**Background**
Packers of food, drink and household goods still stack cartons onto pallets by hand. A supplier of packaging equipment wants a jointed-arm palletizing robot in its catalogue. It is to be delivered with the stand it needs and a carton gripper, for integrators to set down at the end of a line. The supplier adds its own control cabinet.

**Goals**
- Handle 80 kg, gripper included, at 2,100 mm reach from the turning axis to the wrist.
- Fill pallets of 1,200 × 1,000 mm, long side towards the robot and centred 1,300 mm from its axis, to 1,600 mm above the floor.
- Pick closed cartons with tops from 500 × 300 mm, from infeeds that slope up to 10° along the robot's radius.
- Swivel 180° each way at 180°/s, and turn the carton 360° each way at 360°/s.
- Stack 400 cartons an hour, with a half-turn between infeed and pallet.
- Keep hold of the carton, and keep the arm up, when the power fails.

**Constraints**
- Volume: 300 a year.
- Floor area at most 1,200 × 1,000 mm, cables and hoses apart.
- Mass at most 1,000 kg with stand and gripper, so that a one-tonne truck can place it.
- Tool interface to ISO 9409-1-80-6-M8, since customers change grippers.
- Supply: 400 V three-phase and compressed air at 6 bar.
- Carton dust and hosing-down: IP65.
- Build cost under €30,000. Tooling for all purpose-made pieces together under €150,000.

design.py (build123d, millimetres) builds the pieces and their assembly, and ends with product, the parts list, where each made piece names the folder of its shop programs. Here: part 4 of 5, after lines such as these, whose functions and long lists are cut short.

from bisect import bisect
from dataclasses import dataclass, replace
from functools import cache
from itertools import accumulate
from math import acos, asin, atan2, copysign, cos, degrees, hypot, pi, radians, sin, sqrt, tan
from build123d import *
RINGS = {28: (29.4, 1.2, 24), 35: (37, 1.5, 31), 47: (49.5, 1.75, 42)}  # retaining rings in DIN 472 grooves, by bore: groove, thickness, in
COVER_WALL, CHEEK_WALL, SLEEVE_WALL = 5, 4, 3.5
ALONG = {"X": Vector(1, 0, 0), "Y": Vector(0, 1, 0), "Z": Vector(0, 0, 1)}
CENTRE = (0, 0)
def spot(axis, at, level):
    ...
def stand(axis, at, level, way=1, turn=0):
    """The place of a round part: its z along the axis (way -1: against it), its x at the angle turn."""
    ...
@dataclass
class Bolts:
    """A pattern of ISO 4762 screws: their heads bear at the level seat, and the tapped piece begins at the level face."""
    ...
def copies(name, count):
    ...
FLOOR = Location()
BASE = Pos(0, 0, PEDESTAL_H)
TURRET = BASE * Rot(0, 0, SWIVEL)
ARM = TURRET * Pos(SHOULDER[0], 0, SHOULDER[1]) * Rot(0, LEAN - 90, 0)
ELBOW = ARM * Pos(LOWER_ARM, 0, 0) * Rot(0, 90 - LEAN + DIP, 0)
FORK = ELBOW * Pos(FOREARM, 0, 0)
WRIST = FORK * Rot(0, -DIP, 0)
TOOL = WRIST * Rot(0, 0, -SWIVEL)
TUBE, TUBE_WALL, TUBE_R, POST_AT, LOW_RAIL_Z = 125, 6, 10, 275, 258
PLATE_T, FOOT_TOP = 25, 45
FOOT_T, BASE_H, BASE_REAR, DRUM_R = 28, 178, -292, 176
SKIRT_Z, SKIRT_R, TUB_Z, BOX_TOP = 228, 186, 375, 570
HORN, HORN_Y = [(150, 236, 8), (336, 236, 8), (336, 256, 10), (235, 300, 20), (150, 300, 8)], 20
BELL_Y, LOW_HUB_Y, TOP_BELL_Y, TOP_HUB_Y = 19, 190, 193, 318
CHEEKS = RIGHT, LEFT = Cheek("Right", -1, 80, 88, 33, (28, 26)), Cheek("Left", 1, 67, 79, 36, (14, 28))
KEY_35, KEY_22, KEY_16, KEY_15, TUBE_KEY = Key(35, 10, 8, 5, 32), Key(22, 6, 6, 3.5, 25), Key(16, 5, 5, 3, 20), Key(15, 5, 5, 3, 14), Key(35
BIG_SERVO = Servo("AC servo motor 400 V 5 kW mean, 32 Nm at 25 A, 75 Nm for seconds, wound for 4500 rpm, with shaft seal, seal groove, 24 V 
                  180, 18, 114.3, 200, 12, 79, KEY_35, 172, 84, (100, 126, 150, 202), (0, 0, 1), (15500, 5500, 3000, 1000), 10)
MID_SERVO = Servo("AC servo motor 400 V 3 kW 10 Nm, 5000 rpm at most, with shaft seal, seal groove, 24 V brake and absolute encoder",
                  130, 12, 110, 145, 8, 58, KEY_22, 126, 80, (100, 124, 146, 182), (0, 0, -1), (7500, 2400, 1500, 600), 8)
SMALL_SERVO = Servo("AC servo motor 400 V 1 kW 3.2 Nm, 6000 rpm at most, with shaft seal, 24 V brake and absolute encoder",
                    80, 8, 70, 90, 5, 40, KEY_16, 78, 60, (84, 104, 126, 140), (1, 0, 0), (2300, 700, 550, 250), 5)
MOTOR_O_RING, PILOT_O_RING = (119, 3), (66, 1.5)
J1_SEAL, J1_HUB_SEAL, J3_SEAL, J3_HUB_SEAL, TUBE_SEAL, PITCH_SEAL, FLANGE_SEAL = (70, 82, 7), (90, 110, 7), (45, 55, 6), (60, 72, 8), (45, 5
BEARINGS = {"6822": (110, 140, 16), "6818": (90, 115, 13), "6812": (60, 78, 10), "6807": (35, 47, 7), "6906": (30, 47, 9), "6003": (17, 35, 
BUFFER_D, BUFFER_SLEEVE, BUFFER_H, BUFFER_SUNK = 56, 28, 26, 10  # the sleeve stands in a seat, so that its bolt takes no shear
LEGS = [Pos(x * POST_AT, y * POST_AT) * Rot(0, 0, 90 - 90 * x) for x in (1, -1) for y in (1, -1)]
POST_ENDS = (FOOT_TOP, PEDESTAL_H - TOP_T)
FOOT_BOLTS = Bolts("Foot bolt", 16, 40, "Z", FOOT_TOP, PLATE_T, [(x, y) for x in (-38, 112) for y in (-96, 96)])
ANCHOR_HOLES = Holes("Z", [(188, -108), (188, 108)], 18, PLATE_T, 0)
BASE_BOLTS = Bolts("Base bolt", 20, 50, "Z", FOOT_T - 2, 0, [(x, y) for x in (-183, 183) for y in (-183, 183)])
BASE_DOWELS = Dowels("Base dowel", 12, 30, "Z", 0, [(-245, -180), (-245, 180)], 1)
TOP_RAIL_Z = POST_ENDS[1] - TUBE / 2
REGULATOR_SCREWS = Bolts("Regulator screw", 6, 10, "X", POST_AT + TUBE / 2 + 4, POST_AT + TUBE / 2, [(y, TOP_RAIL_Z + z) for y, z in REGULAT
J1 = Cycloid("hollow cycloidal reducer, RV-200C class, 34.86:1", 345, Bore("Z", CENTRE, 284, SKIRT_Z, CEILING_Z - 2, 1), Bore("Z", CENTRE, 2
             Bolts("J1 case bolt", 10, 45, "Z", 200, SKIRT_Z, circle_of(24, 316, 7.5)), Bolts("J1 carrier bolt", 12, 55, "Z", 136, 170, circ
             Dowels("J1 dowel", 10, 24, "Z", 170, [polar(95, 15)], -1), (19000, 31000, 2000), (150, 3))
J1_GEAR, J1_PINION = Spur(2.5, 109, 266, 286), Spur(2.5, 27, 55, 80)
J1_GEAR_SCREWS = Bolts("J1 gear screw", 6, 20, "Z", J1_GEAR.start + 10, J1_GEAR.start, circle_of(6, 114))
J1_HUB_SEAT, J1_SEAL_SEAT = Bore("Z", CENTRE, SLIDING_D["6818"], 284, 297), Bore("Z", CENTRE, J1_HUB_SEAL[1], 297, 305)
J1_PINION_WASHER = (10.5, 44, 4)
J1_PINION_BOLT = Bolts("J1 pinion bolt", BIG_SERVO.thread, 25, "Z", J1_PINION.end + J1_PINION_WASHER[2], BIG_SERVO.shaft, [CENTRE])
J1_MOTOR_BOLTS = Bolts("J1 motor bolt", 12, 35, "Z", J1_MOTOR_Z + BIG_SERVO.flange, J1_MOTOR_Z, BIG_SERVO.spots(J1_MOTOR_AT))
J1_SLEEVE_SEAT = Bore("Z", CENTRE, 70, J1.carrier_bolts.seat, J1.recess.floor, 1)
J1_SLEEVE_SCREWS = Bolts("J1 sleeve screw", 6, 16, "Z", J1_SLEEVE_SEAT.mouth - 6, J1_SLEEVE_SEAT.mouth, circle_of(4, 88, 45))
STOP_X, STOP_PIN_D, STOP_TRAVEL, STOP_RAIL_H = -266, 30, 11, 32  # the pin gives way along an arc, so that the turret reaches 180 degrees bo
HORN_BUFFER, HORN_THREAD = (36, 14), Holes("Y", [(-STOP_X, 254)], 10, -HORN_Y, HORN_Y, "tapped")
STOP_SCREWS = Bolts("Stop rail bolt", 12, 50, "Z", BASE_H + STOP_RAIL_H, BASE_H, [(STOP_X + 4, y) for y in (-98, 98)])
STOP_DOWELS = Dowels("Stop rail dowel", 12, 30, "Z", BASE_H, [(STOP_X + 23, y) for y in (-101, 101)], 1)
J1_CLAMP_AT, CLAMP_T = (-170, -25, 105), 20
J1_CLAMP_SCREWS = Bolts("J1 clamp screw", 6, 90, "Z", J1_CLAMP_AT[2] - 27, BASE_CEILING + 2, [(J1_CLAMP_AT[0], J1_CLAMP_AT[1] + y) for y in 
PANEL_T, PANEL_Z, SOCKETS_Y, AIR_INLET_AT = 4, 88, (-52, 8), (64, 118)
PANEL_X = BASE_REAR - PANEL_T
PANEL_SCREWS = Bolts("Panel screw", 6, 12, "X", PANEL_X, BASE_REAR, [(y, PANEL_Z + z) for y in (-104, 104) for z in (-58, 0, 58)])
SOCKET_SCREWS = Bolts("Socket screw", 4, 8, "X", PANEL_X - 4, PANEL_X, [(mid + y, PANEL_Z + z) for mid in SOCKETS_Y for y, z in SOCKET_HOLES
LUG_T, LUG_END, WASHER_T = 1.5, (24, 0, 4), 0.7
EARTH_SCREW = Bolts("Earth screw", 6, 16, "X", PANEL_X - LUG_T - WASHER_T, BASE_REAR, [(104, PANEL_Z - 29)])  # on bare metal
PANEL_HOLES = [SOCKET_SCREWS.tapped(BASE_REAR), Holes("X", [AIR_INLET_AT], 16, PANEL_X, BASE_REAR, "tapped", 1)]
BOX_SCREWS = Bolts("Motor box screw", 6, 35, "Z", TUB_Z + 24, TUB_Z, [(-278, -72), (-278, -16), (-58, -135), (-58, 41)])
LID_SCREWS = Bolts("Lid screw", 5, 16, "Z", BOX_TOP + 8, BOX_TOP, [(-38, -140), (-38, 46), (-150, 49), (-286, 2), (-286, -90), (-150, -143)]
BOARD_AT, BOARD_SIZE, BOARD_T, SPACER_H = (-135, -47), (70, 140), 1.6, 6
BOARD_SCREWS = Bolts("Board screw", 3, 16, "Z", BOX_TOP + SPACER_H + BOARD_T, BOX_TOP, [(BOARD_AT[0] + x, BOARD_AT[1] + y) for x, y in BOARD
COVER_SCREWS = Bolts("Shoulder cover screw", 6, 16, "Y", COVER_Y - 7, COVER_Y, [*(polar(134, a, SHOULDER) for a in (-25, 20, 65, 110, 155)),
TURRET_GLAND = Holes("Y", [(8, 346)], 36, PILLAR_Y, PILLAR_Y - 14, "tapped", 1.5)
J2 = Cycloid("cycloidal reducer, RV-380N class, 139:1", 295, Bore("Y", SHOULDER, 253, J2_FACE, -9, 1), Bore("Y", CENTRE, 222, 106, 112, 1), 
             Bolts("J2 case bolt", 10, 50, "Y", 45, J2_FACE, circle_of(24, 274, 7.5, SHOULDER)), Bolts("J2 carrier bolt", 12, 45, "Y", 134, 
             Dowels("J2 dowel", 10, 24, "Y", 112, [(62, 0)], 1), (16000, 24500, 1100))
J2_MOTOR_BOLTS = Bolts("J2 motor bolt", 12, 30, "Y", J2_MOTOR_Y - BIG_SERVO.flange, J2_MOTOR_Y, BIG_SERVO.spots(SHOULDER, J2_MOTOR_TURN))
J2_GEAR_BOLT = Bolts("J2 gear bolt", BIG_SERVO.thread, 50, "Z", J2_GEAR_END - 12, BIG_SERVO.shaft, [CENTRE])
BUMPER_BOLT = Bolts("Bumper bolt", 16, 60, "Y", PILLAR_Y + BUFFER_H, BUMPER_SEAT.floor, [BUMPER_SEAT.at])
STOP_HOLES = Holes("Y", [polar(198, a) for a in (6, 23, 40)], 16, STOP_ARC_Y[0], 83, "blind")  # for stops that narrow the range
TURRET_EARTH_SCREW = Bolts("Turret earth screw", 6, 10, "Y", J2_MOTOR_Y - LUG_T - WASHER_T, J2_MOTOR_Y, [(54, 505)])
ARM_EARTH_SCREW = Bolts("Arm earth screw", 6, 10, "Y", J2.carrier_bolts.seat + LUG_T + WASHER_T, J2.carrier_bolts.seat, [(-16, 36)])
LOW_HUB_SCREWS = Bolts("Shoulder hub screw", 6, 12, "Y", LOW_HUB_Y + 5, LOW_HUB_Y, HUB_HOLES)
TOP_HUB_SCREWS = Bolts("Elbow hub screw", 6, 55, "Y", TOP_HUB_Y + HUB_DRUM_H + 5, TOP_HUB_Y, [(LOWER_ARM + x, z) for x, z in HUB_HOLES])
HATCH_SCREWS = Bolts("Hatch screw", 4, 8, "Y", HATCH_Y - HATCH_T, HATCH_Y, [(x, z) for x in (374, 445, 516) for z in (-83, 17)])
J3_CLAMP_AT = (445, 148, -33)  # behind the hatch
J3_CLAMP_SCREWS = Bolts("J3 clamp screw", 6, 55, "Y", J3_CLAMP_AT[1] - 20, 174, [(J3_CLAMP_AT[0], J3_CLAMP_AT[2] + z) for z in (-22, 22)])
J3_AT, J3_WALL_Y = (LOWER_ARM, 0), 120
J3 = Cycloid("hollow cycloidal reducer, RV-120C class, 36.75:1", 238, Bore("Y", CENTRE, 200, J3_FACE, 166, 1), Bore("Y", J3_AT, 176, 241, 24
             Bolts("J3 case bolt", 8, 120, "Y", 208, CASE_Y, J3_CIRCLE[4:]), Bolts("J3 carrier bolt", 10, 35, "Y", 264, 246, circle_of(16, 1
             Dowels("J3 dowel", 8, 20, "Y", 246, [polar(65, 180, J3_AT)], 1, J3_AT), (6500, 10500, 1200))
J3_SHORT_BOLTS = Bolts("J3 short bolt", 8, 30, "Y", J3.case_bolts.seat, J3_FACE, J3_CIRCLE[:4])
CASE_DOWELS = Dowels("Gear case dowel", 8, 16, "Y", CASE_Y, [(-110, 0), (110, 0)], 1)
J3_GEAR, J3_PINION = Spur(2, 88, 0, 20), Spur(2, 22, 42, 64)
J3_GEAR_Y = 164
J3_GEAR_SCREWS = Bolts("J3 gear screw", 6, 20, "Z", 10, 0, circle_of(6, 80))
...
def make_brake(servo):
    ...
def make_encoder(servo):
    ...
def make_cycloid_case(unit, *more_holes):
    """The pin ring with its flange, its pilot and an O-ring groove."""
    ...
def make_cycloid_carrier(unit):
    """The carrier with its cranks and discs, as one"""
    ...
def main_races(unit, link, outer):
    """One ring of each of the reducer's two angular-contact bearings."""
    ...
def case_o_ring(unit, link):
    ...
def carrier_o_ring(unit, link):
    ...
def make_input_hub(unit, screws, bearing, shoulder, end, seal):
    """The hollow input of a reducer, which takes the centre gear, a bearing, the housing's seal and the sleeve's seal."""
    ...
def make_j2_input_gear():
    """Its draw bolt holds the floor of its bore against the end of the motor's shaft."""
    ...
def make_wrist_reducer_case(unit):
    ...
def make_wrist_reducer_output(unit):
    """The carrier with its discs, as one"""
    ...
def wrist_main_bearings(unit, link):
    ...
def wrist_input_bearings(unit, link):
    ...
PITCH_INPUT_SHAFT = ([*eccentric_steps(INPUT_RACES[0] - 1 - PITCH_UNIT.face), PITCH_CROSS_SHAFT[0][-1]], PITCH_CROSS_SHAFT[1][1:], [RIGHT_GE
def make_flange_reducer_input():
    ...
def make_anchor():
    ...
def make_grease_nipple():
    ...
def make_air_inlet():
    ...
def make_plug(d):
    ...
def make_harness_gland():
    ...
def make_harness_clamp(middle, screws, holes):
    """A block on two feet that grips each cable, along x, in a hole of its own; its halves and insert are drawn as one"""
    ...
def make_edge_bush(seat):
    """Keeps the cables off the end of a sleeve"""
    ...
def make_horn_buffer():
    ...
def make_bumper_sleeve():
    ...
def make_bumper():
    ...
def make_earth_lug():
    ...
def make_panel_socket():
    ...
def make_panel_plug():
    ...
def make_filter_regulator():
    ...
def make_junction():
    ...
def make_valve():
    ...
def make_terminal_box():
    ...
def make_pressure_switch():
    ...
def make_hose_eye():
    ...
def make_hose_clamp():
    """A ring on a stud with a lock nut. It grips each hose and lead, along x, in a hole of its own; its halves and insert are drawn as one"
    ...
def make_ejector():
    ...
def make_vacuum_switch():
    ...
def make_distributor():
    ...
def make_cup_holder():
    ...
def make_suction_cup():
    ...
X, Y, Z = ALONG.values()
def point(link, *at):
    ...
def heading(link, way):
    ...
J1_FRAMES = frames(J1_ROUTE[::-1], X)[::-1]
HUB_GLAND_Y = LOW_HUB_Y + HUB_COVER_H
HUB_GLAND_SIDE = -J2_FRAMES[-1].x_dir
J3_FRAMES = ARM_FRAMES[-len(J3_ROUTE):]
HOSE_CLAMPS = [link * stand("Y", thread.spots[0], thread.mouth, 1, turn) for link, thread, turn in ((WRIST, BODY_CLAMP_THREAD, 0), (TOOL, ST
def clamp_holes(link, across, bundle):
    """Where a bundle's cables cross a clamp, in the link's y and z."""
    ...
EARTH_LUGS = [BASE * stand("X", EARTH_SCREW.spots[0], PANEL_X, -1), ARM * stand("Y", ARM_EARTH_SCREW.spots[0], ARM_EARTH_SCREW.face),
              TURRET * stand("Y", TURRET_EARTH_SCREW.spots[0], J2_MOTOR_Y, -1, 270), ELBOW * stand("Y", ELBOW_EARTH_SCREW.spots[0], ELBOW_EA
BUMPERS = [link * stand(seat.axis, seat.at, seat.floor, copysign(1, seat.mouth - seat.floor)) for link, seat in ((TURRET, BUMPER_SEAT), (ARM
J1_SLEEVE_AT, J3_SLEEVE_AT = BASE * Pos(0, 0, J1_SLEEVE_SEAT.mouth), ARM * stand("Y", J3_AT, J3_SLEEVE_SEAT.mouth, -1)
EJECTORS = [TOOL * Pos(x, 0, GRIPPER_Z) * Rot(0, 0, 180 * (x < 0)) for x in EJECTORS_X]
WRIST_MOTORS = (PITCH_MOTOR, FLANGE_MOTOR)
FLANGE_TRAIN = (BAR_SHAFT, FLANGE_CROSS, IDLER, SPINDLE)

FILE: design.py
WRIST_PINIONS = (PITCH_ROTOR * Pos(0, 0, SMALL_SERVO.shaft - WRIST_PINION.end), FLANGE_ROTOR * Pos(0, 0, SMALL_SERVO.shaft) * Rot(180, 0, 0))
CHEEK_GEARS = [shaft * Pos(0, 0, cheek.gear_z) for shaft, cheek in ((PITCH_CROSS, RIGHT), (PITCH_INPUT, RIGHT), (FLANGE_CROSS, LEFT), (IDLER, LEFT))]
# The wrist's shafts: place, sizes, and the hub on each key
WRIST_SHAFTS = {"Flange drive shaft": (BAR_SHAFT, DRIVE_SHAFT, ["Small mitre gear-1", "Flange wheel-1"]),
                "Flange cross shaft-1": (FLANGE_CROSS, FLANGE_CROSS_SHAFT, ["Small mitre gear-2", "Cheek gear-3"]),
                "Flange cross shaft-2": (IDLER, FLANGE_CROSS_SHAFT, ["Small mitre gear-3", "Cheek gear-4"]),
                "Spindle": (SPINDLE, SPINDLE_SHAFT, ["Small mitre gear-4", "Flange reducer input-1"]),
                "Pitch cross shaft": (PITCH_CROSS, PITCH_CROSS_SHAFT, ["Pitch mitre gear-1", "Cheek gear-1"]),
                "Pitch reducer input": (PITCH_INPUT, PITCH_INPUT_SHAFT, ["Cheek gear-2"])}
END_SCREWS = {hub: (place, bolt) for place, (_, _, bolts), hubs in WRIST_SHAFTS.values() for hub, bolt in zip(hubs, bolts)}


def set_screw_place(hub, name):
    holes = SET_SCREW_HOLES[name]
    out = copysign(1, holes.mouth)
    return hub * stand(holes.axis, holes.spots[0], holes.floor + out * (1 + holes.d), out)


# What goes with a hub: for each kind of piece, its place at each hub that has one
HUB_PARTS = {"Hub key": {hub: place * Pos(0, 0, z) for place, (_, keys, _), hubs in WRIST_SHAFTS.values() for hub, (_, z) in zip(hubs, keys)},
             "Hub washer": {hub: place * stand("Z", CENTRE, bolt.seat, bolt.way) for hub, (place, bolt) in END_SCREWS.items()},
             "Hub screw": {hub: place * stand("Z", CENTRE, bolt.seat, -bolt.way) for hub, (place, bolt) in END_SCREWS.items()},
             "Mesh shim": {**{f"Small mitre gear-{k}": shaft * Pos(0, 0, MITRES["Small mitre gear"][-1]) for k, shaft in enumerate(FLANGE_TRAIN, 1)},
                           "Pitch mitre gear-1": PITCH_CROSS * Pos(0, 0, MITRES["Pitch mitre gear"][-1]), "Flange wheel-1": BAR_SHAFT * Pos(0, 0, BAR_REAR_Z - MESH_SHIM[2]),
                           **{f"Idle pin-{k}": pin * Pos(0, 0, IDLE_GEAR.end) for k, pin in enumerate(IDLE_PINS, 1)}},
             "Tube shim": {"Tube mitre gear-1": TUBE_SHAFT * Pos(0, 0, MITRES["Tube mitre gear"][-1]), "Pitch wheel-1": TUBE_SHAFT * Pos(0, 0, PITCH_WHEEL_Z - TUBE_SHIM[2])},
             "Set screw": {"Tube mitre gear-1": set_screw_place(TUBE_SHAFT, "Tube mitre gear")},
             "Pinion set screw": {f"Wrist pinion-{k}": set_screw_place(pinion, "Wrist pinion") for k, pinion in enumerate(WRIST_PINIONS, 1)}}
# Ball bearings by size: axis, level, the shaft in it, the housing round it
SEATED = {"6822": [(IDLER, SUPPORT_SEAT.floor, "Trunnion", "Wrist fork")],
          "6818": [(TURRET, J1_HUB_SEAT.mouth, "J1 reducer input", "Turret")],
          "6812": [(J3_HUB, J3_GEAR_Y - J3_HUB_SEAT.mouth, "J3 reducer input", "Gear case")],
          "6807": [(TUBE_SHAFT, APEX_X - NOSE_GROOVE.floor, "Pitch drive tube", "Forearm"), (TUBE_SHAFT, TUBE_STEPS[2][1], "Pitch drive tube", "Elbow housing")],
          "6906": [(WRIST_SHAFTS[shaft][0], z, shaft, housing) for shaft, housing in (("Flange cross shaft-1", "Wrist fork"), ("Flange cross shaft-2", "Trunnion"), ("Spindle", "Wrist body"))
                   for _, z in WRIST_SHAFTS[shaft][1][0][1:4:2]],
          "6003": [(PITCH_CROSS, z, "Pitch cross shaft", "Wrist fork") for _, z in PITCH_CROSS_SHAFT[0][1:4:2]],
          "6902": [(BAR_SHAFT, TUBE_GROOVE.floor, "Flange drive shaft", "Pitch drive tube")],
          "6802": [*((pin, z, f"Idle pin-{k}", f"Idle gear-{k}") for k, pin in enumerate(IDLE_PINS, 1) for _, z, _ in IDLE_SEATS), (BAR_SHAFT, BAR_REAR_Z, "Flange drive shaft", "Motor plate")]}
# Retaining rings by bore: link, groove, housing
RETAINED = {28: [(TUBE_SHAFT, TUBE_GROOVE, "Pitch drive tube")], 35: [(FORK, CROSS_GROOVES[0], "Wrist fork")],
            47: [(ELBOW, NOSE_GROOVE, "Forearm"), (FORK, CROSS_GROOVES[1], "Wrist fork"), (WRIST, TRUNNION_GROOVE, "Trunnion"), (WRIST, SPINDLE_GROOVE, "Wrist body")]}
INLETS = [(TURRET, J1_INLET[1]), (TURRET, J2_INLET[1]), (ELBOW, J3_INLET[1]), (FORK, WRIST_INLET[1]), (ELBOW, SPUR_INLET[1]), (WRIST, BODY_INLET[1])]
DRAINS = [*((link, port[0], PLUG_SUNK) for link, port in ((BASE, J1_DRAIN), (ARM, J2_DRAIN), (ARM, J3_DRAIN), (FORK, WRIST_DRAIN))), (ELBOW, SPUR_DRAIN, 0), (TOOL, FLANGE_DRAIN, 0)]


def screwed_into(link, holes):
    return link * stand(holes.axis, holes.spots[0], holes.mouth, copysign(1, holes.mouth - holes.floor))


def sleeve_ends(place, profile):
    levels = [z for _, z in profile]
    return [place * Pos(0, 0, min(levels)), place * stand("Z", CENTRE, max(levels), -1)]


def bearing_rings(size, outer):
    return [axis * Pos(0, 0, level) * make_race(size, outer) for axis, level, *_ in SEATED[size]]


def retaining_rings(bore):
    return [groove.placed(link) for link, groove, _ in RETAINED[bore]]


def at_each(places, piece):
    return [place * piece for place in places]


# ---------------------------------------------------------------- Words for the product's description
def some(name, *numbers):
    return [f"{name}-{k}" for k in numbers]


def races(bearing, *numbers):
    return [*some(f"Bearing {bearing} inner", *numbers), *some(f"Bearing {bearing} outer", *numbers)]


def motor_case(size, k):
    return [f"{size} motor {part}-{k}" for part in ("stator", "brake", "encoder")]


def whole_motor(size, k):
    return [*motor_case(size, k), f"{size} motor rotor-{k}"]


def whole_reducer(joint, parts=("case", "carrier", "input")):
    return [*(f"{joint} reducer {part}-1" for part in parts), *copies(f"{joint} main bearing inner", 2), *copies(f"{joint} main bearing outer", 2)]


def whole_wrist_reducer(joint):
    return [*(f"{joint} reducer {part}-1" for part in ("case", "output", "input")), *copies(f"{joint} main bearing", 2), *copies(f"{joint} input bearing", 2)]


def at_hub(hub, *kinds):
    """The copies of these kinds, or of all kinds, that go with a hub."""
    return [f"{kind}-{list(HUB_PARTS[kind]).index(hub) + 1}" for kind in kinds or HUB_PARTS if hub in HUB_PARTS[kind]]


def all_of(*items):
    """Copies by name: a name without a number is its first copy, and a pattern of screws or pins all of its copies."""
    names = []
    for item in items:
        if isinstance(item, str):
            names.append(item if item[0] == "@" or item.rpartition("-")[2].isdigit() else item + "-1")
        else:
            names += getattr(item, "copies", item)
    return names


def put(link, way, travel, *items):
    return {"put": all_of(*items), "from": heading(link, way), "travel": travel}


def first(*items):
    return {"put": all_of(*items)}


def by_path(link, moves, *items):
    return {"put": all_of(*items), "path": [point(link, *move) - link.position for move in moves]}


def screw(link, bolts):
    return put(link, ALONG[bolts.axis] * -bolts.way, bolts.length + 250, bolts)


def lock(hub):
    """The steps that fasten a hub: its set screw, or the washer and the screw in the shaft's end."""
    return [put(HUB_PARTS[kind][hub], way, 100, at_hub(hub, kind)) for kind, way in (("Hub washer", -Z), ("Hub screw", Z), ("Set screw", Z), ("Pinion set screw", Z)) if hub in HUB_PARTS[kind]]


def shaft_steps(shaft, bearing, number):
    """On the bench, a wrist shaft takes a bearing from each end, its shim and its keys."""
    place, _, (mitre, hub) = WRIST_SHAFTS[shaft]
    return [first(shaft), put(place, -Z, 40, races(bearing, number)), put(place, Z, 60, races(bearing, number + 1)), put(place, -Z, 30, at_hub(mitre, "Mesh shim")),
            put(place, X, 30, at_hub(mitre, "Hub key"), at_hub(hub, "Hub key"))]


def cartridge(name, shaft, number, ring):
    """A shaft of the flange's train goes into its bore with both bearings and its mitre gear, and a ring holds it there."""
    place, _, (mitre, _) = WRIST_SHAFTS[shaft]
    return [group(name, *shaft_steps(shaft, "6906", number), put(place, -Z, 30, mitre), *lock(mitre)), put(place, Z, 130, f"@{name}"), put(place, Z, 60, f"Retaining ring 47-{ring}")]


def screw_from_aside(link, bolts):
    return [by_path(link, [ALONG[bolts.axis] * -bolts.way * (bolts.length + 10), spot(bolts.axis, at, 0).normalized() * 300], name) for at, name in zip(bolts.spots, bolts.copies)]


def group(name, *steps):
    return {"group": name, "steps": list(steps)}


def hinge(name, on, moves, link, way=Z, **more):
    return {"name": name, "type": "hinge", "on": on, "moves": moves, "at": link.position, "axis": heading(link, way), **more}


def couple(follows, drive, between, **how):
    return {"follows": follows, "drive": drive, "between": all_of(*between), **how}


def joins(kind, *pairs):
    return [[a, b, kind] for some_copies, other in pairs for a in all_of(some_copies) for b in all_of(other)]


def made(material, finish, *names):
    return {name: {"folder": name.lower().replace(" ", "_"), "material": material, "finish": finish} for name in names}


def bought(name, finish="steel", material="steel", grams=None, tapped=(), stud=None, **more):
    """A bought piece. tapped: its patterns of tapped holes; stud: diameter, pitch and the two levels of a male thread along z."""
    threads = [thread for holes in tapped for thread in holes.threads]
    if stud:
        threads.append({"male": True, "d": stud[0], "pitch": stud[1], "from": [0, 0, stud[2]], "to": [0, 0, stud[3]]})
    return {"bought": name, "finish": finish, "material": material, **({"grams": grams} if grams else {}), **({"threads": threads} if threads else {}), **more}


def o_ring(bore, cord):
    return {"bought": f"ORING {bore:g}x{cord}", "material": "rubber NBR"}


def level_move(seconds, swivel, shoulder, elbow, flange):
    return {"move": {"swivel": swivel, "shoulder": shoulder, "elbow": elbow, "pitch": -shoulder - elbow, "flange": flange}, "seconds": seconds}


if __name__ == "__main__":
    assembly = Compound(children=[
        *at_each(LEGS, make_floor_plate()),  # Floor plate
        *at_each([leg * Pos(*at, PLATE_T) for leg in LEGS for at in ANCHOR_HOLES.spots], make_anchor()),  # Anchor
        *at_each(LEGS, make_foot()),  # Foot
        *[bolt for leg in LEGS for bolt in FOOT_BOLTS.placed(leg)],  # Foot bolt
        *at_each(LEGS, make_post()),  # Post
        *at_each([Pos(leg.position) * Rot(0, 0, a) * Pos(TUBE / 2, 0, POST_ENDS[0]) for leg in LEGS for a in (90 - copysign(90, leg.position.X), copysign(90, leg.position.Y))], make_gusset()),  # Gusset
        *at_each([Rot(0, 0, 90 * k) * Pos(POST_AT, 0, TOP_RAIL_Z if k < 4 else LOW_RAIL_Z) for k in range(1, 8)], make_rail()),  # Rail
        Pos(POST_AT, 0, TOP_RAIL_Z) * make_front_rail(),  # Front rail-1
        BASE * make_top_plate(),  # Top plate-1
        FLOOR * make_filter_regulator(),  # Filter regulator-1
        *REGULATOR_SCREWS.placed(FLOOR),  # Regulator screw

        BASE * make_base(),  # Base-1
        *BASE_BOLTS.placed(BASE),  # Base bolt
        *BASE_DOWELS.placed(BASE),  # Base dowel
        BASE_DOWELS.diamond(BASE),  # Base diamond pin-1
        BASE * make_connector_panel(),  # Connector panel-1
        *PANEL_SCREWS.placed(BASE),  # Panel screw

        *at_each([BASE * Pos(PANEL_X, y, PANEL_Z) for y in SOCKETS_Y], make_panel_socket()),  # Panel socket
        *at_each([BASE * Pos(PANEL_X, y, PANEL_Z) for y in SOCKETS_Y], make_panel_plug()),  # Panel plug
        *SOCKET_SCREWS.placed(BASE),  # Socket screw
        *EARTH_SCREW.placed(BASE),  # Earth screw
        *ARM_EARTH_SCREW.placed(ARM),  # Arm earth screw
        *TURRET_EARTH_SCREW.placed(TURRET),  # Turret earth screw
        *ELBOW_EARTH_SCREW.placed(ELBOW),  # Elbow earth screw
        *at_each(EARTH_LUGS, make_earth_lug()),  # Earth lug
        *at_each([lug * Pos(0, 0, LUG_T) for lug in EARTH_LUGS], make_ring(6.4, 11, WASHER_T)),  # Toothed washer
        screwed_into(BASE, PANEL_HOLES[1]) * make_air_inlet(),  # Air inlet-1
        BASE * make_stop_rail(),  # Stop rail-1
        BASE * make_stop_shoe(),  # Stop shoe-1
        BASE * Pos(STOP_X, 0, BASE_H) * make_stop_pin(),  # Stop pin-1
        *STOP_SCREWS.placed(BASE),  # Stop rail bolt
        *STOP_DOWELS.placed(BASE),  # Stop rail dowel
        STOP_DOWELS.diamond(BASE),  # Stop rail diamond pin-1
        *at_each([TURRET * stand("Y", HORN_THREAD.spots[0], way * HORN_Y, way) for way in (-1, 1)], make_horn_buffer()),  # Horn buffer

        TURRET * make_cycloid_case(J1),  # J1 reducer case-1
        BASE * make_cycloid_carrier(J1),  # J1 reducer carrier-1
        J1_HUB * make_input_hub(J1, J1_GEAR_SCREWS, "6818", J1_HUB_SEAT.mouth, J1_SEAL_SEAT.floor, J1_SEAL),  # J1 reducer input-1
        *main_races(J1, TURRET, False),  # J1 main bearing inner
        *main_races(J1, TURRET, True),  # J1 main bearing outer
        case_o_ring(J1, TURRET),  # J1 case O-ring-1
        carrier_o_ring(J1, BASE),  # J1 carrier O-ring-1
        *J1.case_bolts.placed(TURRET),  # J1 case bolt
        *J1.carrier_bolts.placed(BASE),  # J1 carrier bolt
        J1.dowel.diamond(BASE),  # J1 dowel-1
        J1_HUB * make_centre_gear(J1_GEAR, "6818", J1_GEAR_SCREWS),  # J1 centre gear-1
        *J1_GEAR_SCREWS.placed(J1_HUB),  # J1 gear screw
        *bearing_rings("6818", False),  # Bearing 6818 inner
        *bearing_rings("6818", True),  # Bearing 6818 outer
        TURRET * stand("Z", CENTRE, J1_SEAL_SEAT.floor, -1) * make_lip_seal(*J1_SEAL),  # J1 lip seal-1
        TURRET * stand("Z", CENTRE, J1_SEAL_SEAT.floor, -1) * make_lip_seal(*J1_HUB_SEAL),  # J1 hub seal-1
        J1_SLEEVE_AT * make_cable_sleeve(*J1_SLEEVE),  # J1 cable sleeve-1
        J1_SLEEVE[2].placed(J1_SLEEVE_AT),  # J1 sleeve O-ring-1
        *J1_SLEEVE_SCREWS.placed(BASE),  # J1 sleeve screw
        *at_each(sleeve_ends(J1_SLEEVE_AT, J1_SLEEVE[0]), make_edge_bush(J1_SLEEVE_SEAT)),  # J1 edge bush
        BASE * make_harness_clamp(J1_CLAMP_AT, J1_CLAMP_SCREWS, clamp_holes(BASE, J1_FRAMES[0], J1_BUNDLE)),  # J1 harness clamp-1
        *J1_CLAMP_SCREWS.placed(BASE),  # J1 clamp screw

        TURRET * make_turret(),  # Turret-1
        *at_each([J1_MOTOR, J2_MOTOR], make_stator(BIG_SERVO)),  # Large motor stator
        *at_each([J1_ROTOR, J2_MOTOR], make_rotor(BIG_SERVO)),  # Large motor rotor
        *at_each([J1_MOTOR, J2_MOTOR], make_brake(BIG_SERVO)),  # Large motor brake
        *at_each([J1_MOTOR, J2_MOTOR], make_encoder(BIG_SERVO)),  # Large motor encoder
        *at_each([motor * Pos(0, 0, -1.2) for motor in (J1_MOTOR, J2_MOTOR, J3_MOTOR)], make_o_ring(*MOTOR_O_RING)),  # Motor O-ring
        *[KEY_35.placed(rotor, BIG_SERVO.key_level) for rotor in (J1_ROTOR, J2_MOTOR)],  # Key 10x8
        J1_ROTOR * make_keyed_gear("J1 pinion"),  # J1 pinion-1
        J1_ROTOR * Pos(0, 0, J1_PINION.end) * make_ring(*J1_PINION_WASHER),  # J1 pinion washer-1
        *J1_PINION_BOLT.placed(J1_ROTOR),  # J1 pinion bolt
        *J1_MOTOR_BOLTS.placed(TURRET),  # J1 motor bolt
        *J2_MOTOR_BOLTS.placed(TURRET),  # J2 motor bolt
        TURRET * make_motor_box(),  # Motor box-1
        *BOX_SCREWS.placed(TURRET),  # Motor box screw
        TURRET * Pos(*BOARD_AT, BOX_TOP + SPACER_H) * make_battery_board(),  # Battery board-1
        *at_each([TURRET * Pos(*at, BOX_TOP) for at in BOARD_SCREWS.spots], make_ring(3.2, 6, SPACER_H)),  # Board spacer
        *BOARD_SCREWS.placed(TURRET),  # Board screw
        TURRET * make_lid(),  # Lid-1
        *LID_SCREWS.placed(TURRET),  # Lid screw
        TURRET * make_shoulder_cover(),  # Shoulder cover-1
        *COVER_SCREWS.placed(TURRET),  # Shoulder cover screw
        *at_each(BUMPERS, make_bumper_sleeve()),  # Bumper sleeve
        *at_each(BUMPERS, make_bumper()),  # Bumper
        *BUMPER_BOLT.placed(TURRET),  # Bumper bolt
        *ELBOW_BUMPER_BOLT.placed(ARM),  # Elbow bumper bolt
        *at_each([screwed_into(TURRET, TURRET_GLAND), Location(Plane(point(ARM, 0, HUB_GLAND_Y, 0), HUB_GLAND_SIDE, heading(ARM, Y)))], make_harness_gland()),  # Harness gland
        *at_each([screwed_into(link, port) for link, port in INLETS], make_grease_nipple()),  # Grease nipple
        *at_each([screwed_into(link, port) * Pos(0, 0, -sunk) for link, port, sunk in DRAINS], make_plug(SPUR_DRAIN.d)),  # Drain plug

        TURRET * make_cycloid_case(J2),  # J2 reducer case-1
        ARM * make_cycloid_carrier(J2),  # J2 reducer carrier-1
        J2_MOTOR * make_j2_input_gear(),  # J2 reducer input-1
        *J2_GEAR_BOLT.placed(J2_MOTOR),  # J2 gear bolt
        *main_races(J2, TURRET, False),  # J2 main bearing inner
        *main_races(J2, TURRET, True),  # J2 main bearing outer
        case_o_ring(J2, TURRET),  # J2 case O-ring-1
        carrier_o_ring(J2, ARM),  # J2 carrier O-ring-1
        *J2.case_bolts.placed(TURRET),  # J2 case bolt
        *J2.carrier_bolts.placed(ARM),  # J2 carrier bolt
        J2.dowel.diamond(ARM),  # J2 dowel-1

        ARM * make_lower_arm(),  # Lower arm-1
        ARM * stand("Y", CENTRE, LOW_HUB_Y) * make_shoulder_hub_cover(),  # Shoulder hub cover-1
        *LOW_HUB_SCREWS.placed(ARM),  # Shoulder hub screw
        ARM * stand("Y", J3_AT, TOP_HUB_Y) * make_elbow_hub_cover(),  # Elbow hub cover-1
        *TOP_HUB_SCREWS.placed(ARM),  # Elbow hub screw
        ARM * make_hatch(),  # Hatch-1
        *HATCH_SCREWS.placed(ARM),  # Hatch screw
        *at_each([ARM * stand("Y", at, STOP_HOLES.mouth + 4, -1) for at in STOP_HOLES.spots], make_plug(STOP_HOLES.d)),  # Stop hole plug

        ELBOW * make_cycloid_case(J3, J3_SHORT_BOLTS.clear()),  # J3 reducer case-1
        ARM * make_cycloid_carrier(J3),  # J3 reducer carrier-1
        J3_HUB * make_input_hub(J3, J3_GEAR_SCREWS, "6812", J3_GEAR_Y - J3_HUB_SEAT.mouth, J3_GEAR_Y - J3_SEAL_SEAT.floor, J3_SEAL),  # J3 reducer input-1
        *main_races(J3, ELBOW, False),  # J3 main bearing inner
        *main_races(J3, ELBOW, True),  # J3 main bearing outer
        case_o_ring(J3, ELBOW),  # J3 case O-ring-1
        carrier_o_ring(J3, ARM),  # J3 carrier O-ring-1
        *J3.case_bolts.placed(ELBOW),  # J3 case bolt
        *J3_SHORT_BOLTS.placed(ELBOW),  # J3 short bolt
        *J3.carrier_bolts.placed(ARM),  # J3 carrier bolt
        J3.dowel.diamond(ARM),  # J3 dowel-1
        J3_HUB * make_centre_gear(J3_GEAR, "6812", J3_GEAR_SCREWS),  # J3 centre gear-1
        *J3_GEAR_SCREWS.placed(J3_HUB),  # J3 gear screw
        *bearing_rings("6812", False),  # Bearing 6812 inner
        *bearing_rings("6812", True),  # Bearing 6812 outer
        ELBOW * stand("Y", CENTRE, J3_SEAL_SEAT.floor) * make_lip_seal(*J3_SEAL),  # J3 lip seal-1
        ELBOW * stand("Y", CENTRE, J3_SEAL_SEAT.floor) * make_lip_seal(*J3_HUB_SEAL),  # J3 hub seal-1
        J3_SLEEVE_AT * make_cable_sleeve(*J3_SLEEVE),  # J3 cable sleeve-1
        J3_SLEEVE[2].placed(J3_SLEEVE_AT),  # J3 sleeve O-ring-1
        *J3_SLEEVE_SCREWS.placed(ARM),  # J3 sleeve screw
        *at_each(sleeve_ends(J3_SLEEVE_AT, J3_SLEEVE[0]), make_edge_bush(J3_SLEEVE_SEAT)),  # J3 edge bush
        ARM * make_harness_clamp(J3_CLAMP_AT, J3_CLAMP_SCREWS, clamp_holes(ARM, J3_FRAMES[0], HARNESS)),  # J3 harness clamp-1
        *J3_CLAMP_SCREWS.placed(ARM),  # J3 clamp screw
        ELBOW * make_gear_case(),  # Gear case-1
        *CASE_DOWELS.placed(ELBOW),  # Gear case dowel
        CASE_DOWELS.diamond(ELBOW),  # Gear case diamond pin-1
        J3_MOTOR * make_stator(MID_SERVO),  # Elbow motor stator-1
        J3_ROTOR * make_rotor(MID_SERVO),  # Elbow motor rotor-1
        J3_MOTOR * make_brake(MID_SERVO),  # Elbow motor brake-1
        J3_MOTOR * make_encoder(MID_SERVO),  # Elbow motor encoder-1
        KEY_22.placed(J3_ROTOR, MID_SERVO.key_level),  # Key 6x6-1
        J3_ROTOR * make_keyed_gear("J3 pinion"),  # J3 pinion-1
        J3_ROTOR * Pos(0, 0, J3_PINION.end) * make_ring(*J3_PINION_WASHER),  # J3 pinion washer-1
        *J3_PINION_BOLT.placed(J3_ROTOR),  # J3 pinion bolt
        *J3_MOTOR_BOLTS.placed(ELBOW),  # J3 motor bolt

        ELBOW * make_elbow_housing(),  # Elbow housing-1
        ELBOW * make_hood(),  # Hood-1
        *HOOD_SCREWS.placed(ELBOW),  # Hood screw
        ELBOW * make_side_cover(),  # Side cover-1
        *SIDE_SCREWS.placed(ELBOW),  # Side cover screw
        ELBOW * make_junction(),  # Junction-1
        *JUNCTION_SCREWS.placed(ELBOW),  # Junction screw
        ELBOW * make_valve(),  # Valve-1
        *VALVE_SCREWS.placed(ELBOW),  # Valve screw
        ELBOW * make_valve_bracket(),  # Valve bracket-1
        *BRACKET_SCREWS.placed(ELBOW),  # Bracket screw
        ELBOW * Pos(*ROD_START) * make_hose_rod(),  # Hose rod-1
        ELBOW * make_terminal_box(),  # Terminal box-1
        *TERMINAL_SCREWS.placed(ELBOW),  # Terminal box screw
        ELBOW * make_pressure_switch(),  # Pressure switch-1
        *SWITCH_SCREWS.placed(ELBOW),  # Pressure switch screw

        ELBOW * make_motor_plate(),  # Motor plate-1
        *PLATE_DOWELS.placed(ELBOW),  # Motor plate dowel
        PLATE_DOWELS.diamond(ELBOW),  # Motor plate diamond pin-1
        *at_each(WRIST_MOTORS, make_stator(SMALL_SERVO)),  # Wrist motor stator
        *at_each([PITCH_ROTOR, FLANGE_ROTOR], make_rotor(SMALL_SERVO)),  # Wrist motor rotor
        *at_each(WRIST_MOTORS, make_brake(SMALL_SERVO)),  # Wrist motor brake
        *at_each(WRIST_MOTORS, make_encoder(SMALL_SERVO)),  # Wrist motor encoder
        *WRIST_MOTOR_SCREWS.placed(ELBOW),  # Wrist motor screw
        *at_each([motor * Pos(0, 0, PLATE_PILOTS[0].floor - MOTOR_PLATE_X - 0.6) for motor in WRIST_MOTORS], make_o_ring(*PILOT_O_RING)),  # Wrist motor O-ring
        *[KEY_16.placed(rotor, SMALL_SERVO.key_level) for rotor in (PITCH_ROTOR, FLANGE_ROTOR)],  # Key 5x5
        *at_each(WRIST_PINIONS, make_keyed_gear("Wrist pinion")),  # Wrist pinion
        *at_each(HUB_PARTS["Pinion set screw"].values(), make_set_screw(6)),  # Pinion set screw
        TUBE_SHAFT * Pos(0, 0, PITCH_WHEEL_Z) * make_keyed_gear("Pitch wheel"),  # Pitch wheel-1
        BAR_SHAFT * Pos(0, 0, FLANGE_WHEEL_Z) * make_keyed_gear("Flange wheel"),  # Flange wheel-1
        TUBE_SHAFT * make_pitch_drive_tube(),  # Pitch drive tube-1
        BAR_SHAFT * make_shaft(*DRIVE_SHAFT),  # Flange drive shaft-1
        *[key.placed(TUBE_SHAFT, z) for key, z in TUBE_KEYS],  # Key 5x3
        *at_each(HUB_PARTS["Tube shim"].values(), make_ring(*TUBE_SHIM)),  # Tube shim
        *at_each([ELBOW * stand("X", CENTRE, NOSE_SEAL_SEAT.floor), ELBOW * stand("X", CENTRE, TUBE_SEAL_SEAT.floor, -1)], make_lip_seal(*TUBE_SEAL)),  # Tube seal
        *bearing_rings("6807", False),  # Bearing 6807 inner
        *bearing_rings("6807", True),  # Bearing 6807 outer
        *bearing_rings("6902", False),  # Bearing 6902 inner
        *bearing_rings("6902", True),  # Bearing 6902 outer
        *bearing_rings("6802", False),  # Bearing 6802 inner
        *bearing_rings("6802", True),  # Bearing 6802 outer
        *retaining_rings(28),  # Retaining ring 28
        *retaining_rings(35),  # Retaining ring 35
        *retaining_rings(47),  # Retaining ring 47
        ELBOW * make_forearm_shim(),  # Forearm shim-1
        ELBOW * make_forearm(),  # Forearm-1
        TIP_GROOVE.placed(ELBOW),  # Wrist O-ring-1
        *ROOT_BOLTS.placed(ELBOW),  # Forearm bolt
        ROOT_DOWEL.diamond(ELBOW),  # Forearm dowel-1

        FORK * make_wrist_fork(),  # Wrist fork-1
        *NECK_BOLTS.placed(FORK),  # Wrist bolt
        NECK_DOWEL.diamond(FORK),  # Wrist dowel-1
        screwed_into(FORK, EYE_HOLES[1]) * Rot(0, 0, 90) * make_hose_eye(),  # Hose eye-1
        TUBE_SHAFT * make_mitre("Tube mitre gear"),  # Tube mitre gear-1
        PITCH_CROSS * make_mitre("Pitch mitre gear"),  # Pitch mitre gear-1
        *at_each(FLANGE_TRAIN, make_mitre("Small mitre gear")),  # Small mitre gear
        *at_each(HUB_PARTS["Set screw"].values(), make_set_screw(4)),  # Set screw
        PITCH_CROSS * make_shaft(*PITCH_CROSS_SHAFT),  # Pitch cross shaft-1
        *at_each([FLANGE_CROSS, IDLER], make_shaft(*FLANGE_CROSS_SHAFT)),  # Flange cross shaft
        SPINDLE * make_shaft(*SPINDLE_SHAFT),  # Spindle-1
        *[KEY_15.placed(place, 0) for place in HUB_PARTS["Hub key"].values()],  # Hub key
        *at_each(HUB_PARTS["Mesh shim"].values(), make_ring(*MESH_SHIM)),  # Mesh shim
        *at_each(HUB_PARTS["Hub washer"].values(), make_ring(*HUB_WASHER)),  # Hub washer
        *[bolt.placed(place)[0] for place, bolt in END_SCREWS.values()],  # Hub screw
        *bearing_rings("6003", False),  # Bearing 6003 inner
        *bearing_rings("6003", True),  # Bearing 6003 outer
        *bearing_rings("6906", False),  # Bearing 6906 inner
        *bearing_rings("6906", True),  # Bearing 6906 outer
        *at_each(CHEEK_GEARS, make_keyed_gear("Cheek gear")),  # Cheek gear
        *at_each(IDLE_PINS, make_idle_gear()),  # Idle gear
        *at_each(IDLE_PINS, make_idle_pin()),  # Idle pin
        *at_each([pin * Pos(0, 0, IDLE_SEATS[0][2]) for pin in IDLE_PINS], make_ring(*IDLE_SPACER)),  # Idle spacer
        FORK * make_right_cheek_cover(),  # Right cheek cover-1
        *RIGHT.screws.placed(FORK),  # Right cheek screw
        *RIGHT.dowels.placed(FORK),  # Right cheek dowel
        RIGHT.dowels.diamond(FORK),  # Right cheek diamond pin-1
        *RIGHT.pin_screw.placed(FORK),  # Right idle screw
        FORK * make_left_cheek_cover(),  # Left cheek cover-1
        *LEFT.screws.placed(FORK),  # Left cheek screw
        *LEFT.dowels.placed(FORK),  # Left cheek dowel
        LEFT.dowels.diamond(FORK),  # Left cheek diamond pin-1
        *LEFT.pin_screw.placed(FORK),  # Left idle screw
        FORK * make_wrist_reducer_case(PITCH_UNIT),  # Pitch reducer case-1
        WRIST * make_wrist_reducer_output(PITCH_UNIT),  # Pitch reducer output-1
        PITCH_INPUT * make_shaft(*PITCH_INPUT_SHAFT),  # Pitch reducer input-1
        *wrist_main_bearings(PITCH_UNIT, FORK),  # Pitch main bearing
        *wrist_input_bearings(PITCH_UNIT, WRIST),  # Pitch input bearing
        PITCH_UNIT.place(FORK, UNIT_FRONT) * make_lip_seal(*PITCH_SEAL),  # Pitch lip seal-1
        FORK * stand("Y", CENTRE, SUPPORT_SEAL_SEAT.floor) * make_lip_seal(*PITCH_SEAL),  # Pitch lip seal-2
        PITCH_UNIT.groove.placed(FORK),  # Pitch reducer O-ring-1
        *PITCH_SCREWS.placed(FORK),  # Pitch reducer screw

        WRIST * make_wrist_body(),  # Wrist body-1
        WRIST * make_trunnion(),  # Trunnion-1

        *TRUNNION_SCREWS.placed(WRIST),  # Trunnion screw
        *bearing_rings("6822", False),  # Bearing 6822 inner
        *bearing_rings("6822", True),  # Bearing 6822 outer
        WRIST * make_wrist_reducer_case(FLANGE_UNIT),  # Flange reducer case-1
        TOOL * make_wrist_reducer_output(FLANGE_UNIT),  # Flange reducer output-1
        SPINDLE * make_flange_reducer_input(),  # Flange reducer input-1
        *wrist_main_bearings(FLANGE_UNIT, WRIST),  # Flange main bearing
        *wrist_input_bearings(FLANGE_UNIT, TOOL),  # Flange input bearing
        FLANGE_UNIT.place(WRIST, UNIT_FRONT) * make_lip_seal(*FLANGE_SEAL),  # Flange lip seal-1
        FLANGE_UNIT.groove.placed(WRIST),  # Flange reducer O-ring-1
        *SNOUT_SCREWS.placed(WRIST),  # Flange reducer screw
        TOOL * make_tool_flange(),  # Tool flange-1
        *FLANGE_SCREWS.placed(TOOL),  # Tool flange screw

        TOOL * make_gripper_stem(),  # Gripper stem-1
        *TOOL_SCREWS.placed(TOOL),  # Gripper screw
        TOOL_DOWEL.diamond(TOOL),  # Gripper dowel-1
        *at_each(HOSE_CLAMPS, make_hose_clamp()),  # Hose clamp
        TOOL * make_gripper_plate(),  # Gripper plate-1
        *GRIPPER_SCREWS.placed(TOOL),  # Gripper plate screw
        *at_each(EJECTORS, make_ejector()),  # Ejector
        *EJECTOR_SCREWS.placed(TOOL),  # Ejector screw
        *at_each([screwed_into(ejector, GAUGE_PORT) for ejector in EJECTORS], make_vacuum_switch()),  # Vacuum switch
        TOOL * make_distributor(),  # Distributor-1
        *DISTRIBUTOR_SCREWS.placed(TOOL),  # Distributor screw
        *at_each([TOOL * Pos(*at, CUP_HOLES.mouth) for at in CUP_HOLES.spots], make_cup_holder()),  # Cup holder
        *at_each([TOOL * Pos(*at, CUP_HOLES.mouth) for at in CUP_HOLES.spots], make_suction_cup()),  # Suction cup
    ])

    CREAM, BEIGE, BLUE, EARTH = "#e9e4d2 paint", "#e2cfc2 paint", "#2a7fd0 plastic", "#7fa52a plastic"
    CONNECTOR = "heavy-duty connector size 16 B with modular inserts, 500 V, contacts of 10 to 40 A, locking levers"
    BUFFER, CUP = f"urethane buffer {BUFFER_D} x {BUFFER_H - 2} on a steel sleeve", "bellows suction cup 85 on a sprung stem M16 x 1, with a flow valve that shuts when the cup is uncovered"
    BOLT_PATTERNS = [*(item for item in list(globals().values()) if isinstance(item, Bolts)), *(bolts for cheek in CHEEKS for bolts in (cheek.screws, cheek.pin_screw)),
                     *(bolts for unit in (J1, J2, J3) for bolts in (unit.case_bolts, unit.carrier_bolts))]
    DOWELS = [(BASE_DOWELS, "Top plate"), (STOP_DOWELS, "Base"), (J1.dowel, "J1 reducer carrier"), (J2.dowel, "J2 reducer carrier"), (J3.dowel, "J3 reducer carrier"), (CASE_DOWELS, "Elbow housing"),
              (PLATE_DOWELS, "Elbow housing"), (ROOT_DOWEL, "Elbow housing"), (NECK_DOWEL, "Forearm"), (RIGHT.dowels, "Wrist fork"), (LEFT.dowels, "Wrist fork"), (TOOL_DOWEL, "Gripper stem")]
    # bearing rings and retaining rings, each with the piece that it sits on or in
    RACES = [(f"Bearing {size} {ring}-{k}", seat) for size, bearings in SEATED.items() for k, (_, _, *seats) in enumerate(bearings, 1) for ring, seat in zip(("inner", "outer"), seats)]
    FLOATING = ("Bearing 6818 outer-1", "Bearing 6812 outer-1", "Bearing 6807 outer-2", "Bearing 6802 outer-5")
    SNAPPED = [(f"Retaining ring {bore}-{k}", housing) for bore, rings in RETAINED.items() for k, (*_, housing) in enumerate(rings, 1)]
    # size, and the housing of each copy
    SEALS = {"J1 lip seal": (J1_SEAL, "J1 reducer input"), "J1 hub seal": (J1_HUB_SEAL, "Turret"), "J3 lip seal": (J3_SEAL, "J3 reducer input"), "J3 hub seal": (J3_HUB_SEAL, "Gear case"),
             "Tube seal": (TUBE_SEAL, "Forearm", "Elbow housing"), "Pitch lip seal": (PITCH_SEAL, "Pitch reducer case", "Wrist fork"), "Flange lip seal": (FLANGE_SEAL, "Flange reducer case")}
    SEALED = [(f"{name}-{k}", housing) for name, (_, *housings) in SEALS.items() for k, housing in enumerate(housings, 1)]
    # shaft, key, the hub over it
    KEYED = [("Large motor rotor-1", "Key 10x8-1", "J1 pinion-1"), ("Large motor rotor-2", "Key 10x8-2", "J2 reducer input-1"), ("Elbow motor rotor", "Key 6x6-1", "J3 pinion-1"),
             ("Wrist motor rotor-1", "Key 5x5-1", "Wrist pinion-1"), ("Wrist motor rotor-2", "Key 5x5-2", "Wrist pinion-2"),
             ("Pitch drive tube", "Key 5x3-1", "Tube mitre gear-1"), ("Pitch drive tube", "Key 5x3-2", "Pitch wheel-1"),
             *((shaft, *at_hub(hub, "Hub key"), hub) for shaft, (*_, hubs) in WRIST_SHAFTS.items() for hub in hubs)]

    def fitted_out(*pieces):
        """Shafts and housings with their rings, seals, keys and hubs."""
        keyed = [part for shaft, key, hub in KEYED if shaft in pieces for part in (key, hub, *at_hub(hub))]
        return list(dict.fromkeys(all_of(*pieces, keyed, [part for part, seat in RACES + SNAPPED + SEALED if seat in pieces])))

    product = {
        "name": "Five-axis palletizing robot",
        "yearly": 300,
        "pieces": {
            **made("mild steel S235", BEIGE, "Floor plate", "Foot", "Post", "Gusset", "Rail", "Front rail", "Top plate"),
            **made("ductile iron", CREAM, "Base", "Turret", "Lower arm"),
            **made("aluminium A356", CREAM, "Motor box", "Lid", "Shoulder hub cover", "Elbow hub cover", "Gear case", "Elbow housing", "Hood", "Side cover", "Forearm",
                   "Wrist fork", "Right cheek cover", "Left cheek cover", "Wrist body"),
            **made("aluminium A356", "black paint", "Shoulder cover"),
            **made("mild steel S235", CREAM, "Connector panel", "Hatch", "Valve bracket"),
            **made("structural steel S355", CREAM, "Hose rod"),
            **made("steel C45", CREAM, "Stop rail"),
            **made("alloy steel 42CrMo4", CREAM, "Stop pin"),
            **made("mild steel S235", "blackened steel", "Forearm shim"),
            **made("steel C45", "blackened steel", "J1 cable sleeve", "J3 cable sleeve", "Trunnion", "Flange drive shaft", "Idle pin"),
            **made("alloy steel 42CrMo4", "blackened steel", "Stop shoe", "Tool flange", "Pitch drive tube", "Pitch cross shaft", "Flange cross shaft", "Spindle"),
            **made("case-hardening steel 16MnCr5", "steel", "J1 centre gear", "J3 centre gear", "Idle gear", *KEYED_GEARS),
            **made("aluminium 6061-T6", "aluminium", "Motor plate", "Gripper stem", "Gripper plate"),
            **made("FR4", "green plastic", "Battery board"),
            # All screws are class 12.9 and, like the set screws, go in with thread-locking compound; covers and the connector panel lie on liquid gasket
            # Anaerobic flange sealant closes the grease rooms under the tool flange, on both sides of the wrist body, under the motor plate and under the idle screws' heads
            **{bolts.name: {"bought": f"ISO4762 M{bolts.d}x{bolts.length}", "finish": CREAM if bolts is ELBOW_BUMPER_BOLT else "blackened steel" if bolts.d > 8 else "zinc steel"} for bolts in BOLT_PATTERNS},
            **{pins.name: {"bought": f"ISO2338 {pins.d}x{pins.length}"} for pins, _ in DOWELS if pins.round_spots},
            **{pins.diamond_name: bought(f"hardened diamond locating pin {pins.d} x {pins.diamond_length}, shank p6") for pins, _ in DOWELS},
            # The bearings of the two long shafts are sealed; the others are open to their room's grease
            **{f"Bearing {size} {ring}": {"bought": f"BEARING {size}"} if BEARINGS[size][0] < 30 else bought(f"ball bearing {size}") for size in BEARINGS for ring in ("inner", "outer")},
            **{name: bought(f"parallel key DIN 6885 {key.width} x {key.height} x {key.length}")
               for name, key in (("Key 10x8", KEY_35), ("Key 6x6", KEY_22), ("Key 5x5", KEY_16), ("Key 5x3", TUBE_KEY), ("Hub key", KEY_15))},
            **{f"{size} motor {part}": bought(servo.name, finish, grams=grams, tapped=[servo.end_hole] * (part == "rotor")) for size, servo in (("Large", BIG_SERVO), ("Elbow", MID_SERVO), ("Wrist", SMALL_SERVO))
               for part, finish, grams in zip(("stator", "rotor", "brake", "encoder"), ("black paint", "steel", "dark grey paint", "black plastic"), servo.grams)},
            **{f"{joint} {part}": piece for joint, unit, hub in (("J1", J1, [J1_GEAR_SCREWS.tapped()]), ("J2", J2, []), ("J3", J3, [J3_GEAR_SCREWS.tapped()])) for part, piece in {
                "reducer case": bought(unit.name, "#8a7456 paint", grams=unit.grams[0]),
                "reducer carrier": bought(unit.name, grams=unit.grams[1], tapped=[unit.carrier_bolts.tapped()]),
                "reducer input": bought(unit.name, grams=unit.grams[2], tapped=hub),
                "main bearing inner": bought(unit.name), "main bearing outer": bought(unit.name),
                "case O-ring": o_ring(unit.seat.d - 5, 3), "carrier O-ring": o_ring(*unit.o_ring)}.items()},
            "Motor O-ring": o_ring(*MOTOR_O_RING),
            "Wrist motor O-ring": o_ring(*PILOT_O_RING),
            **{f"{name} O-ring": o_ring(*groove.ring) for name, groove in (("J1 sleeve", J1_SLEEVE[2]), ("J3 sleeve", J3_SLEEVE[2]), ("Wrist", TIP_GROOVE))},
            **{name: bought("radial shaft seal {} x {} x {}".format(*seal), "black rubber", "rubber NBR") for name, (seal, *_) in SEALS.items()},
            **{f"{joint} {part}": piece for joint, unit, screws in (("Pitch", PITCH_UNIT, [RIGHT_GEAR_SCREW.tapped()]), ("Flange", FLANGE_UNIT, [])) for part, piece in {
                "reducer case": bought(unit.name, CREAM, grams=unit.grams[0]),
                "reducer output": bought(unit.name, grams=unit.grams[1], tapped=[unit.output_bolts.tapped()]),
                "reducer input": bought(unit.name, grams=unit.grams[2], tapped=screws),
                "main bearing": bought(unit.name), "input bearing": bought(unit.name), "reducer O-ring": o_ring(*unit.groove.ring)}.items()},
            **{name: bought(f"hardened mitre gear m{MITRE_MODULE}, {teeth} teeth, ground hub, bore {key.shaft} with keyway", tapped=[SET_SCREW_HOLES[name]] if name in SET_SCREW_HOLES else [])
               for name, (teeth, _, key, *_) in MITRES.items()},
            "Set screw": {"bought": "ISO4026 M4x4"},
            "Pinion set screw": {"bought": "ISO4026 M6x6"},
            **{f"Retaining ring {bore}": bought(f"spiral retaining ring for a {bore} bore", "blackened steel", "spring steel", flexible=True) for bore in RINGS},
            **{name: bought("shim ring {} x {} x {}".format(*sizes)) for name, sizes in (("Mesh shim", MESH_SHIM), ("Tube shim", TUBE_SHIM), ("Idle spacer", IDLE_SPACER))},
            **{name: bought("shaft end washer {} x {} x {}".format(*sizes), "blackened steel")
               for name, sizes in (("Hub washer", HUB_WASHER), ("J1 pinion washer", J1_PINION_WASHER), ("J3 pinion washer", J3_PINION_WASHER))},
            "Anchor": bought("floor anchor 16 with washer and nut", "zinc steel"),
            "Filter regulator": bought("air filter regulator G1/2 with gauge", "dark grey paint", "aluminium", 900),
            "Panel socket": bought(CONNECTOR, "grey paint", "aluminium", 300),
            "Panel plug": bought(CONNECTOR, "grey paint", "aluminium", 450),
            "Air inlet": bought("push-in bulkhead fitting for 8 tube, M16 x 1", "nickel", "brass", stud=(16, 1, 0, -6)),
            "Earth lug": bought("ring terminal M6 for the protective earth", "tin", "copper"),
            "Toothed washer": bought("toothed lock washer DIN 6798 A 6.4", "zinc steel"),  # drawn pressed flat
            "Board spacer": bought("spacer 3.2 x 6 x 6", "brass", "brass"),
            "Bumper": bought(BUFFER, "#d6c7a1 plastic", "TPU"),
            "Bumper sleeve": bought(BUFFER, CREAM),
            "Horn buffer": bought("urethane buffer {} x {} on a steel stud M10".format(*HORN_BUFFER), "black rubber", "TPU", stud=(10, 1.5, 0, -15)),
            "Harness gland": bought(f"split cable gland M{TURRET_GLAND.d} x 1.5, insert with {len(HARNESS)} holes", "black plastic", "PA6", stud=(TURRET_GLAND.d, 1.5, 0, -8)),
            **{f"{joint} harness clamp": bought(f"split cable clamp block, insert with {len(bundle)} holes", "black plastic", "PA6") for joint, bundle in (("J1", J1_BUNDLE), ("J3", HARNESS))},
            **{f"{joint} edge bush": bought(f"slit cable bush for a {seat.d - 2 * SLEEVE_WALL:g} hole", "black plastic", "PA6") for joint, seat in (("J1", J1_SLEEVE_SEAT), ("J3", J3_SLEEVE_SEAT))},
            "Grease nipple": bought("grease nipple DIN 71412 M10 x 1", "zinc steel", stud=(10, 1, 0, -7)),
            "Drain plug": bought("taper screw plug DIN 906 M10 x 1", "zinc steel", stud=(10, 1, 0, -8)),  # drawn without its taper
            "Stop hole plug": bought("thread protection plug M16", "black plastic", "PA6", stud=(16, 2, 0, -8)),
            "Junction": bought("multipole plug connector 500 V 25 A with mounting lug", "grey plastic", "PA6", 80),
            "Valve": bought("twin 3/2 solenoid valve 24 V 2 W: suction latching, so that the load stays held without power; blow-off with spring return", "#56658f paint", "aluminium", 550),
            "Terminal box": bought("terminal box IP65 with 24 V terminals", "white plastic", "PC", 350, [TERMINAL_SCREWS.tapped()]),
            "Pressure switch": bought("pressure switch 24 V with display", "#d9c9d2 plastic", "PC", 200, [SWITCH_SCREWS.tapped()]),
            "Hose eye": bought("hose guide eye M6", "zinc steel", stud=(6, 1, 0, -10)),
            "Hose clamp": bought(f"split hose clamp on a stud M6 with lock nut, insert with {len(HOSES)} holes", "zinc steel", grams=35, stud=(6, 1, 0, -10)),
            "Ejector": bought("vacuum ejector with check valve, blow-off inlet, gauge port and silencer", "#23356e paint", "aluminium", 350, [GAUGE_PORT]),
            "Vacuum switch": bought("vacuum switch 24 V, 0 to -1 bar, M10 x 1", "black plastic", "PA6", 25, stud=(10, 1, 0, -7)),
            "Distributor": bought("air distributor block, two channels of three push-in ports", "#23356e paint", "aluminium", 150),
            "Cup holder": bought(CUP, "zinc steel", grams=130, stud=(16, 1, 0, 14)),
            "Suction cup": bought(CUP, "black rubber", "rubber NBR"),
        },
        "bodies": {
            "frame": ["Base-1"],
            "stop pin": ["Stop shoe-1", "Stop pin-1"],
            "turret": all_of(fitted_out("Turret"), "J1 reducer case", "J2 reducer case", copies("J1 main bearing outer", 2), copies("J2 main bearing outer", 2), "J1 case O-ring", "J2 case O-ring",
                             J1.case_bolts, J2.case_bolts, motor_case("Large", 1), motor_case("Large", 2), copies("Motor O-ring", 2), J1_MOTOR_BOLTS, J2_MOTOR_BOLTS,
                             "Motor box", BOX_SCREWS, "Battery board", copies("Board spacer", 4), BOARD_SCREWS, "Lid", LID_SCREWS, "Shoulder cover", COVER_SCREWS,
                             "Bumper-1", "Bumper sleeve-1", BUMPER_BOLT, copies("Horn buffer", 2), "Harness gland-1", copies("Grease nipple", 2), "Earth lug-3", "Toothed washer-3", TURRET_EARTH_SCREW),
            "J1 input": all_of(fitted_out("J1 reducer input"), "J1 centre gear", J1_GEAR_SCREWS),
            "J1 rotor": all_of(fitted_out("Large motor rotor-1"), "J1 pinion washer", J1_PINION_BOLT),
            "J2 rotor": all_of(fitted_out("Large motor rotor-2"), J2_GEAR_BOLT),
            "lower arm": all_of("Lower arm", "J2 reducer carrier", "J3 reducer carrier", copies("J2 main bearing inner", 2), copies("J3 main bearing inner", 2), "J2 carrier O-ring", "J3 carrier O-ring",
                                J2.carrier_bolts, J3.carrier_bolts, J2.dowel, J3.dowel, "J3 cable sleeve", "J3 sleeve O-ring", J3_SLEEVE_SCREWS, copies("J3 edge bush", 2), "J3 harness clamp", J3_CLAMP_SCREWS,
                                "Shoulder hub cover", LOW_HUB_SCREWS, "Elbow hub cover", TOP_HUB_SCREWS, "Bumper-2", "Bumper sleeve-2", ELBOW_BUMPER_BOLT,
                                "Hatch", HATCH_SCREWS, copies("Stop hole plug", 3), "Harness gland-2", some("Drain plug", 2, 3), "Earth lug-2", "Toothed washer-2", ARM_EARTH_SCREW),
            "upper arm": all_of(fitted_out("Elbow housing", "Gear case", "Motor plate", "Forearm", "Wrist fork", "Pitch reducer case", *copies("Idle pin", 2)),
                                "J3 reducer case", copies("J3 main bearing outer", 2), "J3 case O-ring", J3.case_bolts, J3_SHORT_BOLTS, CASE_DOWELS, motor_case("Elbow", 1), "Motor O-ring-3", J3_MOTOR_BOLTS,
                                motor_case("Wrist", 1), motor_case("Wrist", 2), copies("Wrist motor O-ring", 2), WRIST_MOTOR_SCREWS, PLATE_DOWELS, "Earth lug-4", "Toothed washer-4", ELBOW_EARTH_SCREW,
                                "Hood", HOOD_SCREWS, "Side cover", SIDE_SCREWS, "Junction", JUNCTION_SCREWS, "Valve", VALVE_SCREWS, "Valve bracket", BRACKET_SCREWS, "Hose rod",
                                "Terminal box", TERMINAL_SCREWS, "Pressure switch", SWITCH_SCREWS, "Forearm shim", ROOT_BOLTS, ROOT_DOWEL, NECK_BOLTS, NECK_DOWEL, "Hose eye",
                                *(part for k, cheek in enumerate(CHEEKS, 1) for part in (f"{cheek.side} cheek cover", cheek.screws, cheek.dowels, cheek.pin_screw, f"Idle spacer-{k}", at_hub(f"Idle pin-{k}"))),
                                copies("Pitch main bearing", 2), "Pitch reducer O-ring", PITCH_SCREWS, some("Grease nipple", 3, 4, 5), some("Drain plug", 4, 5), "Wrist O-ring"),
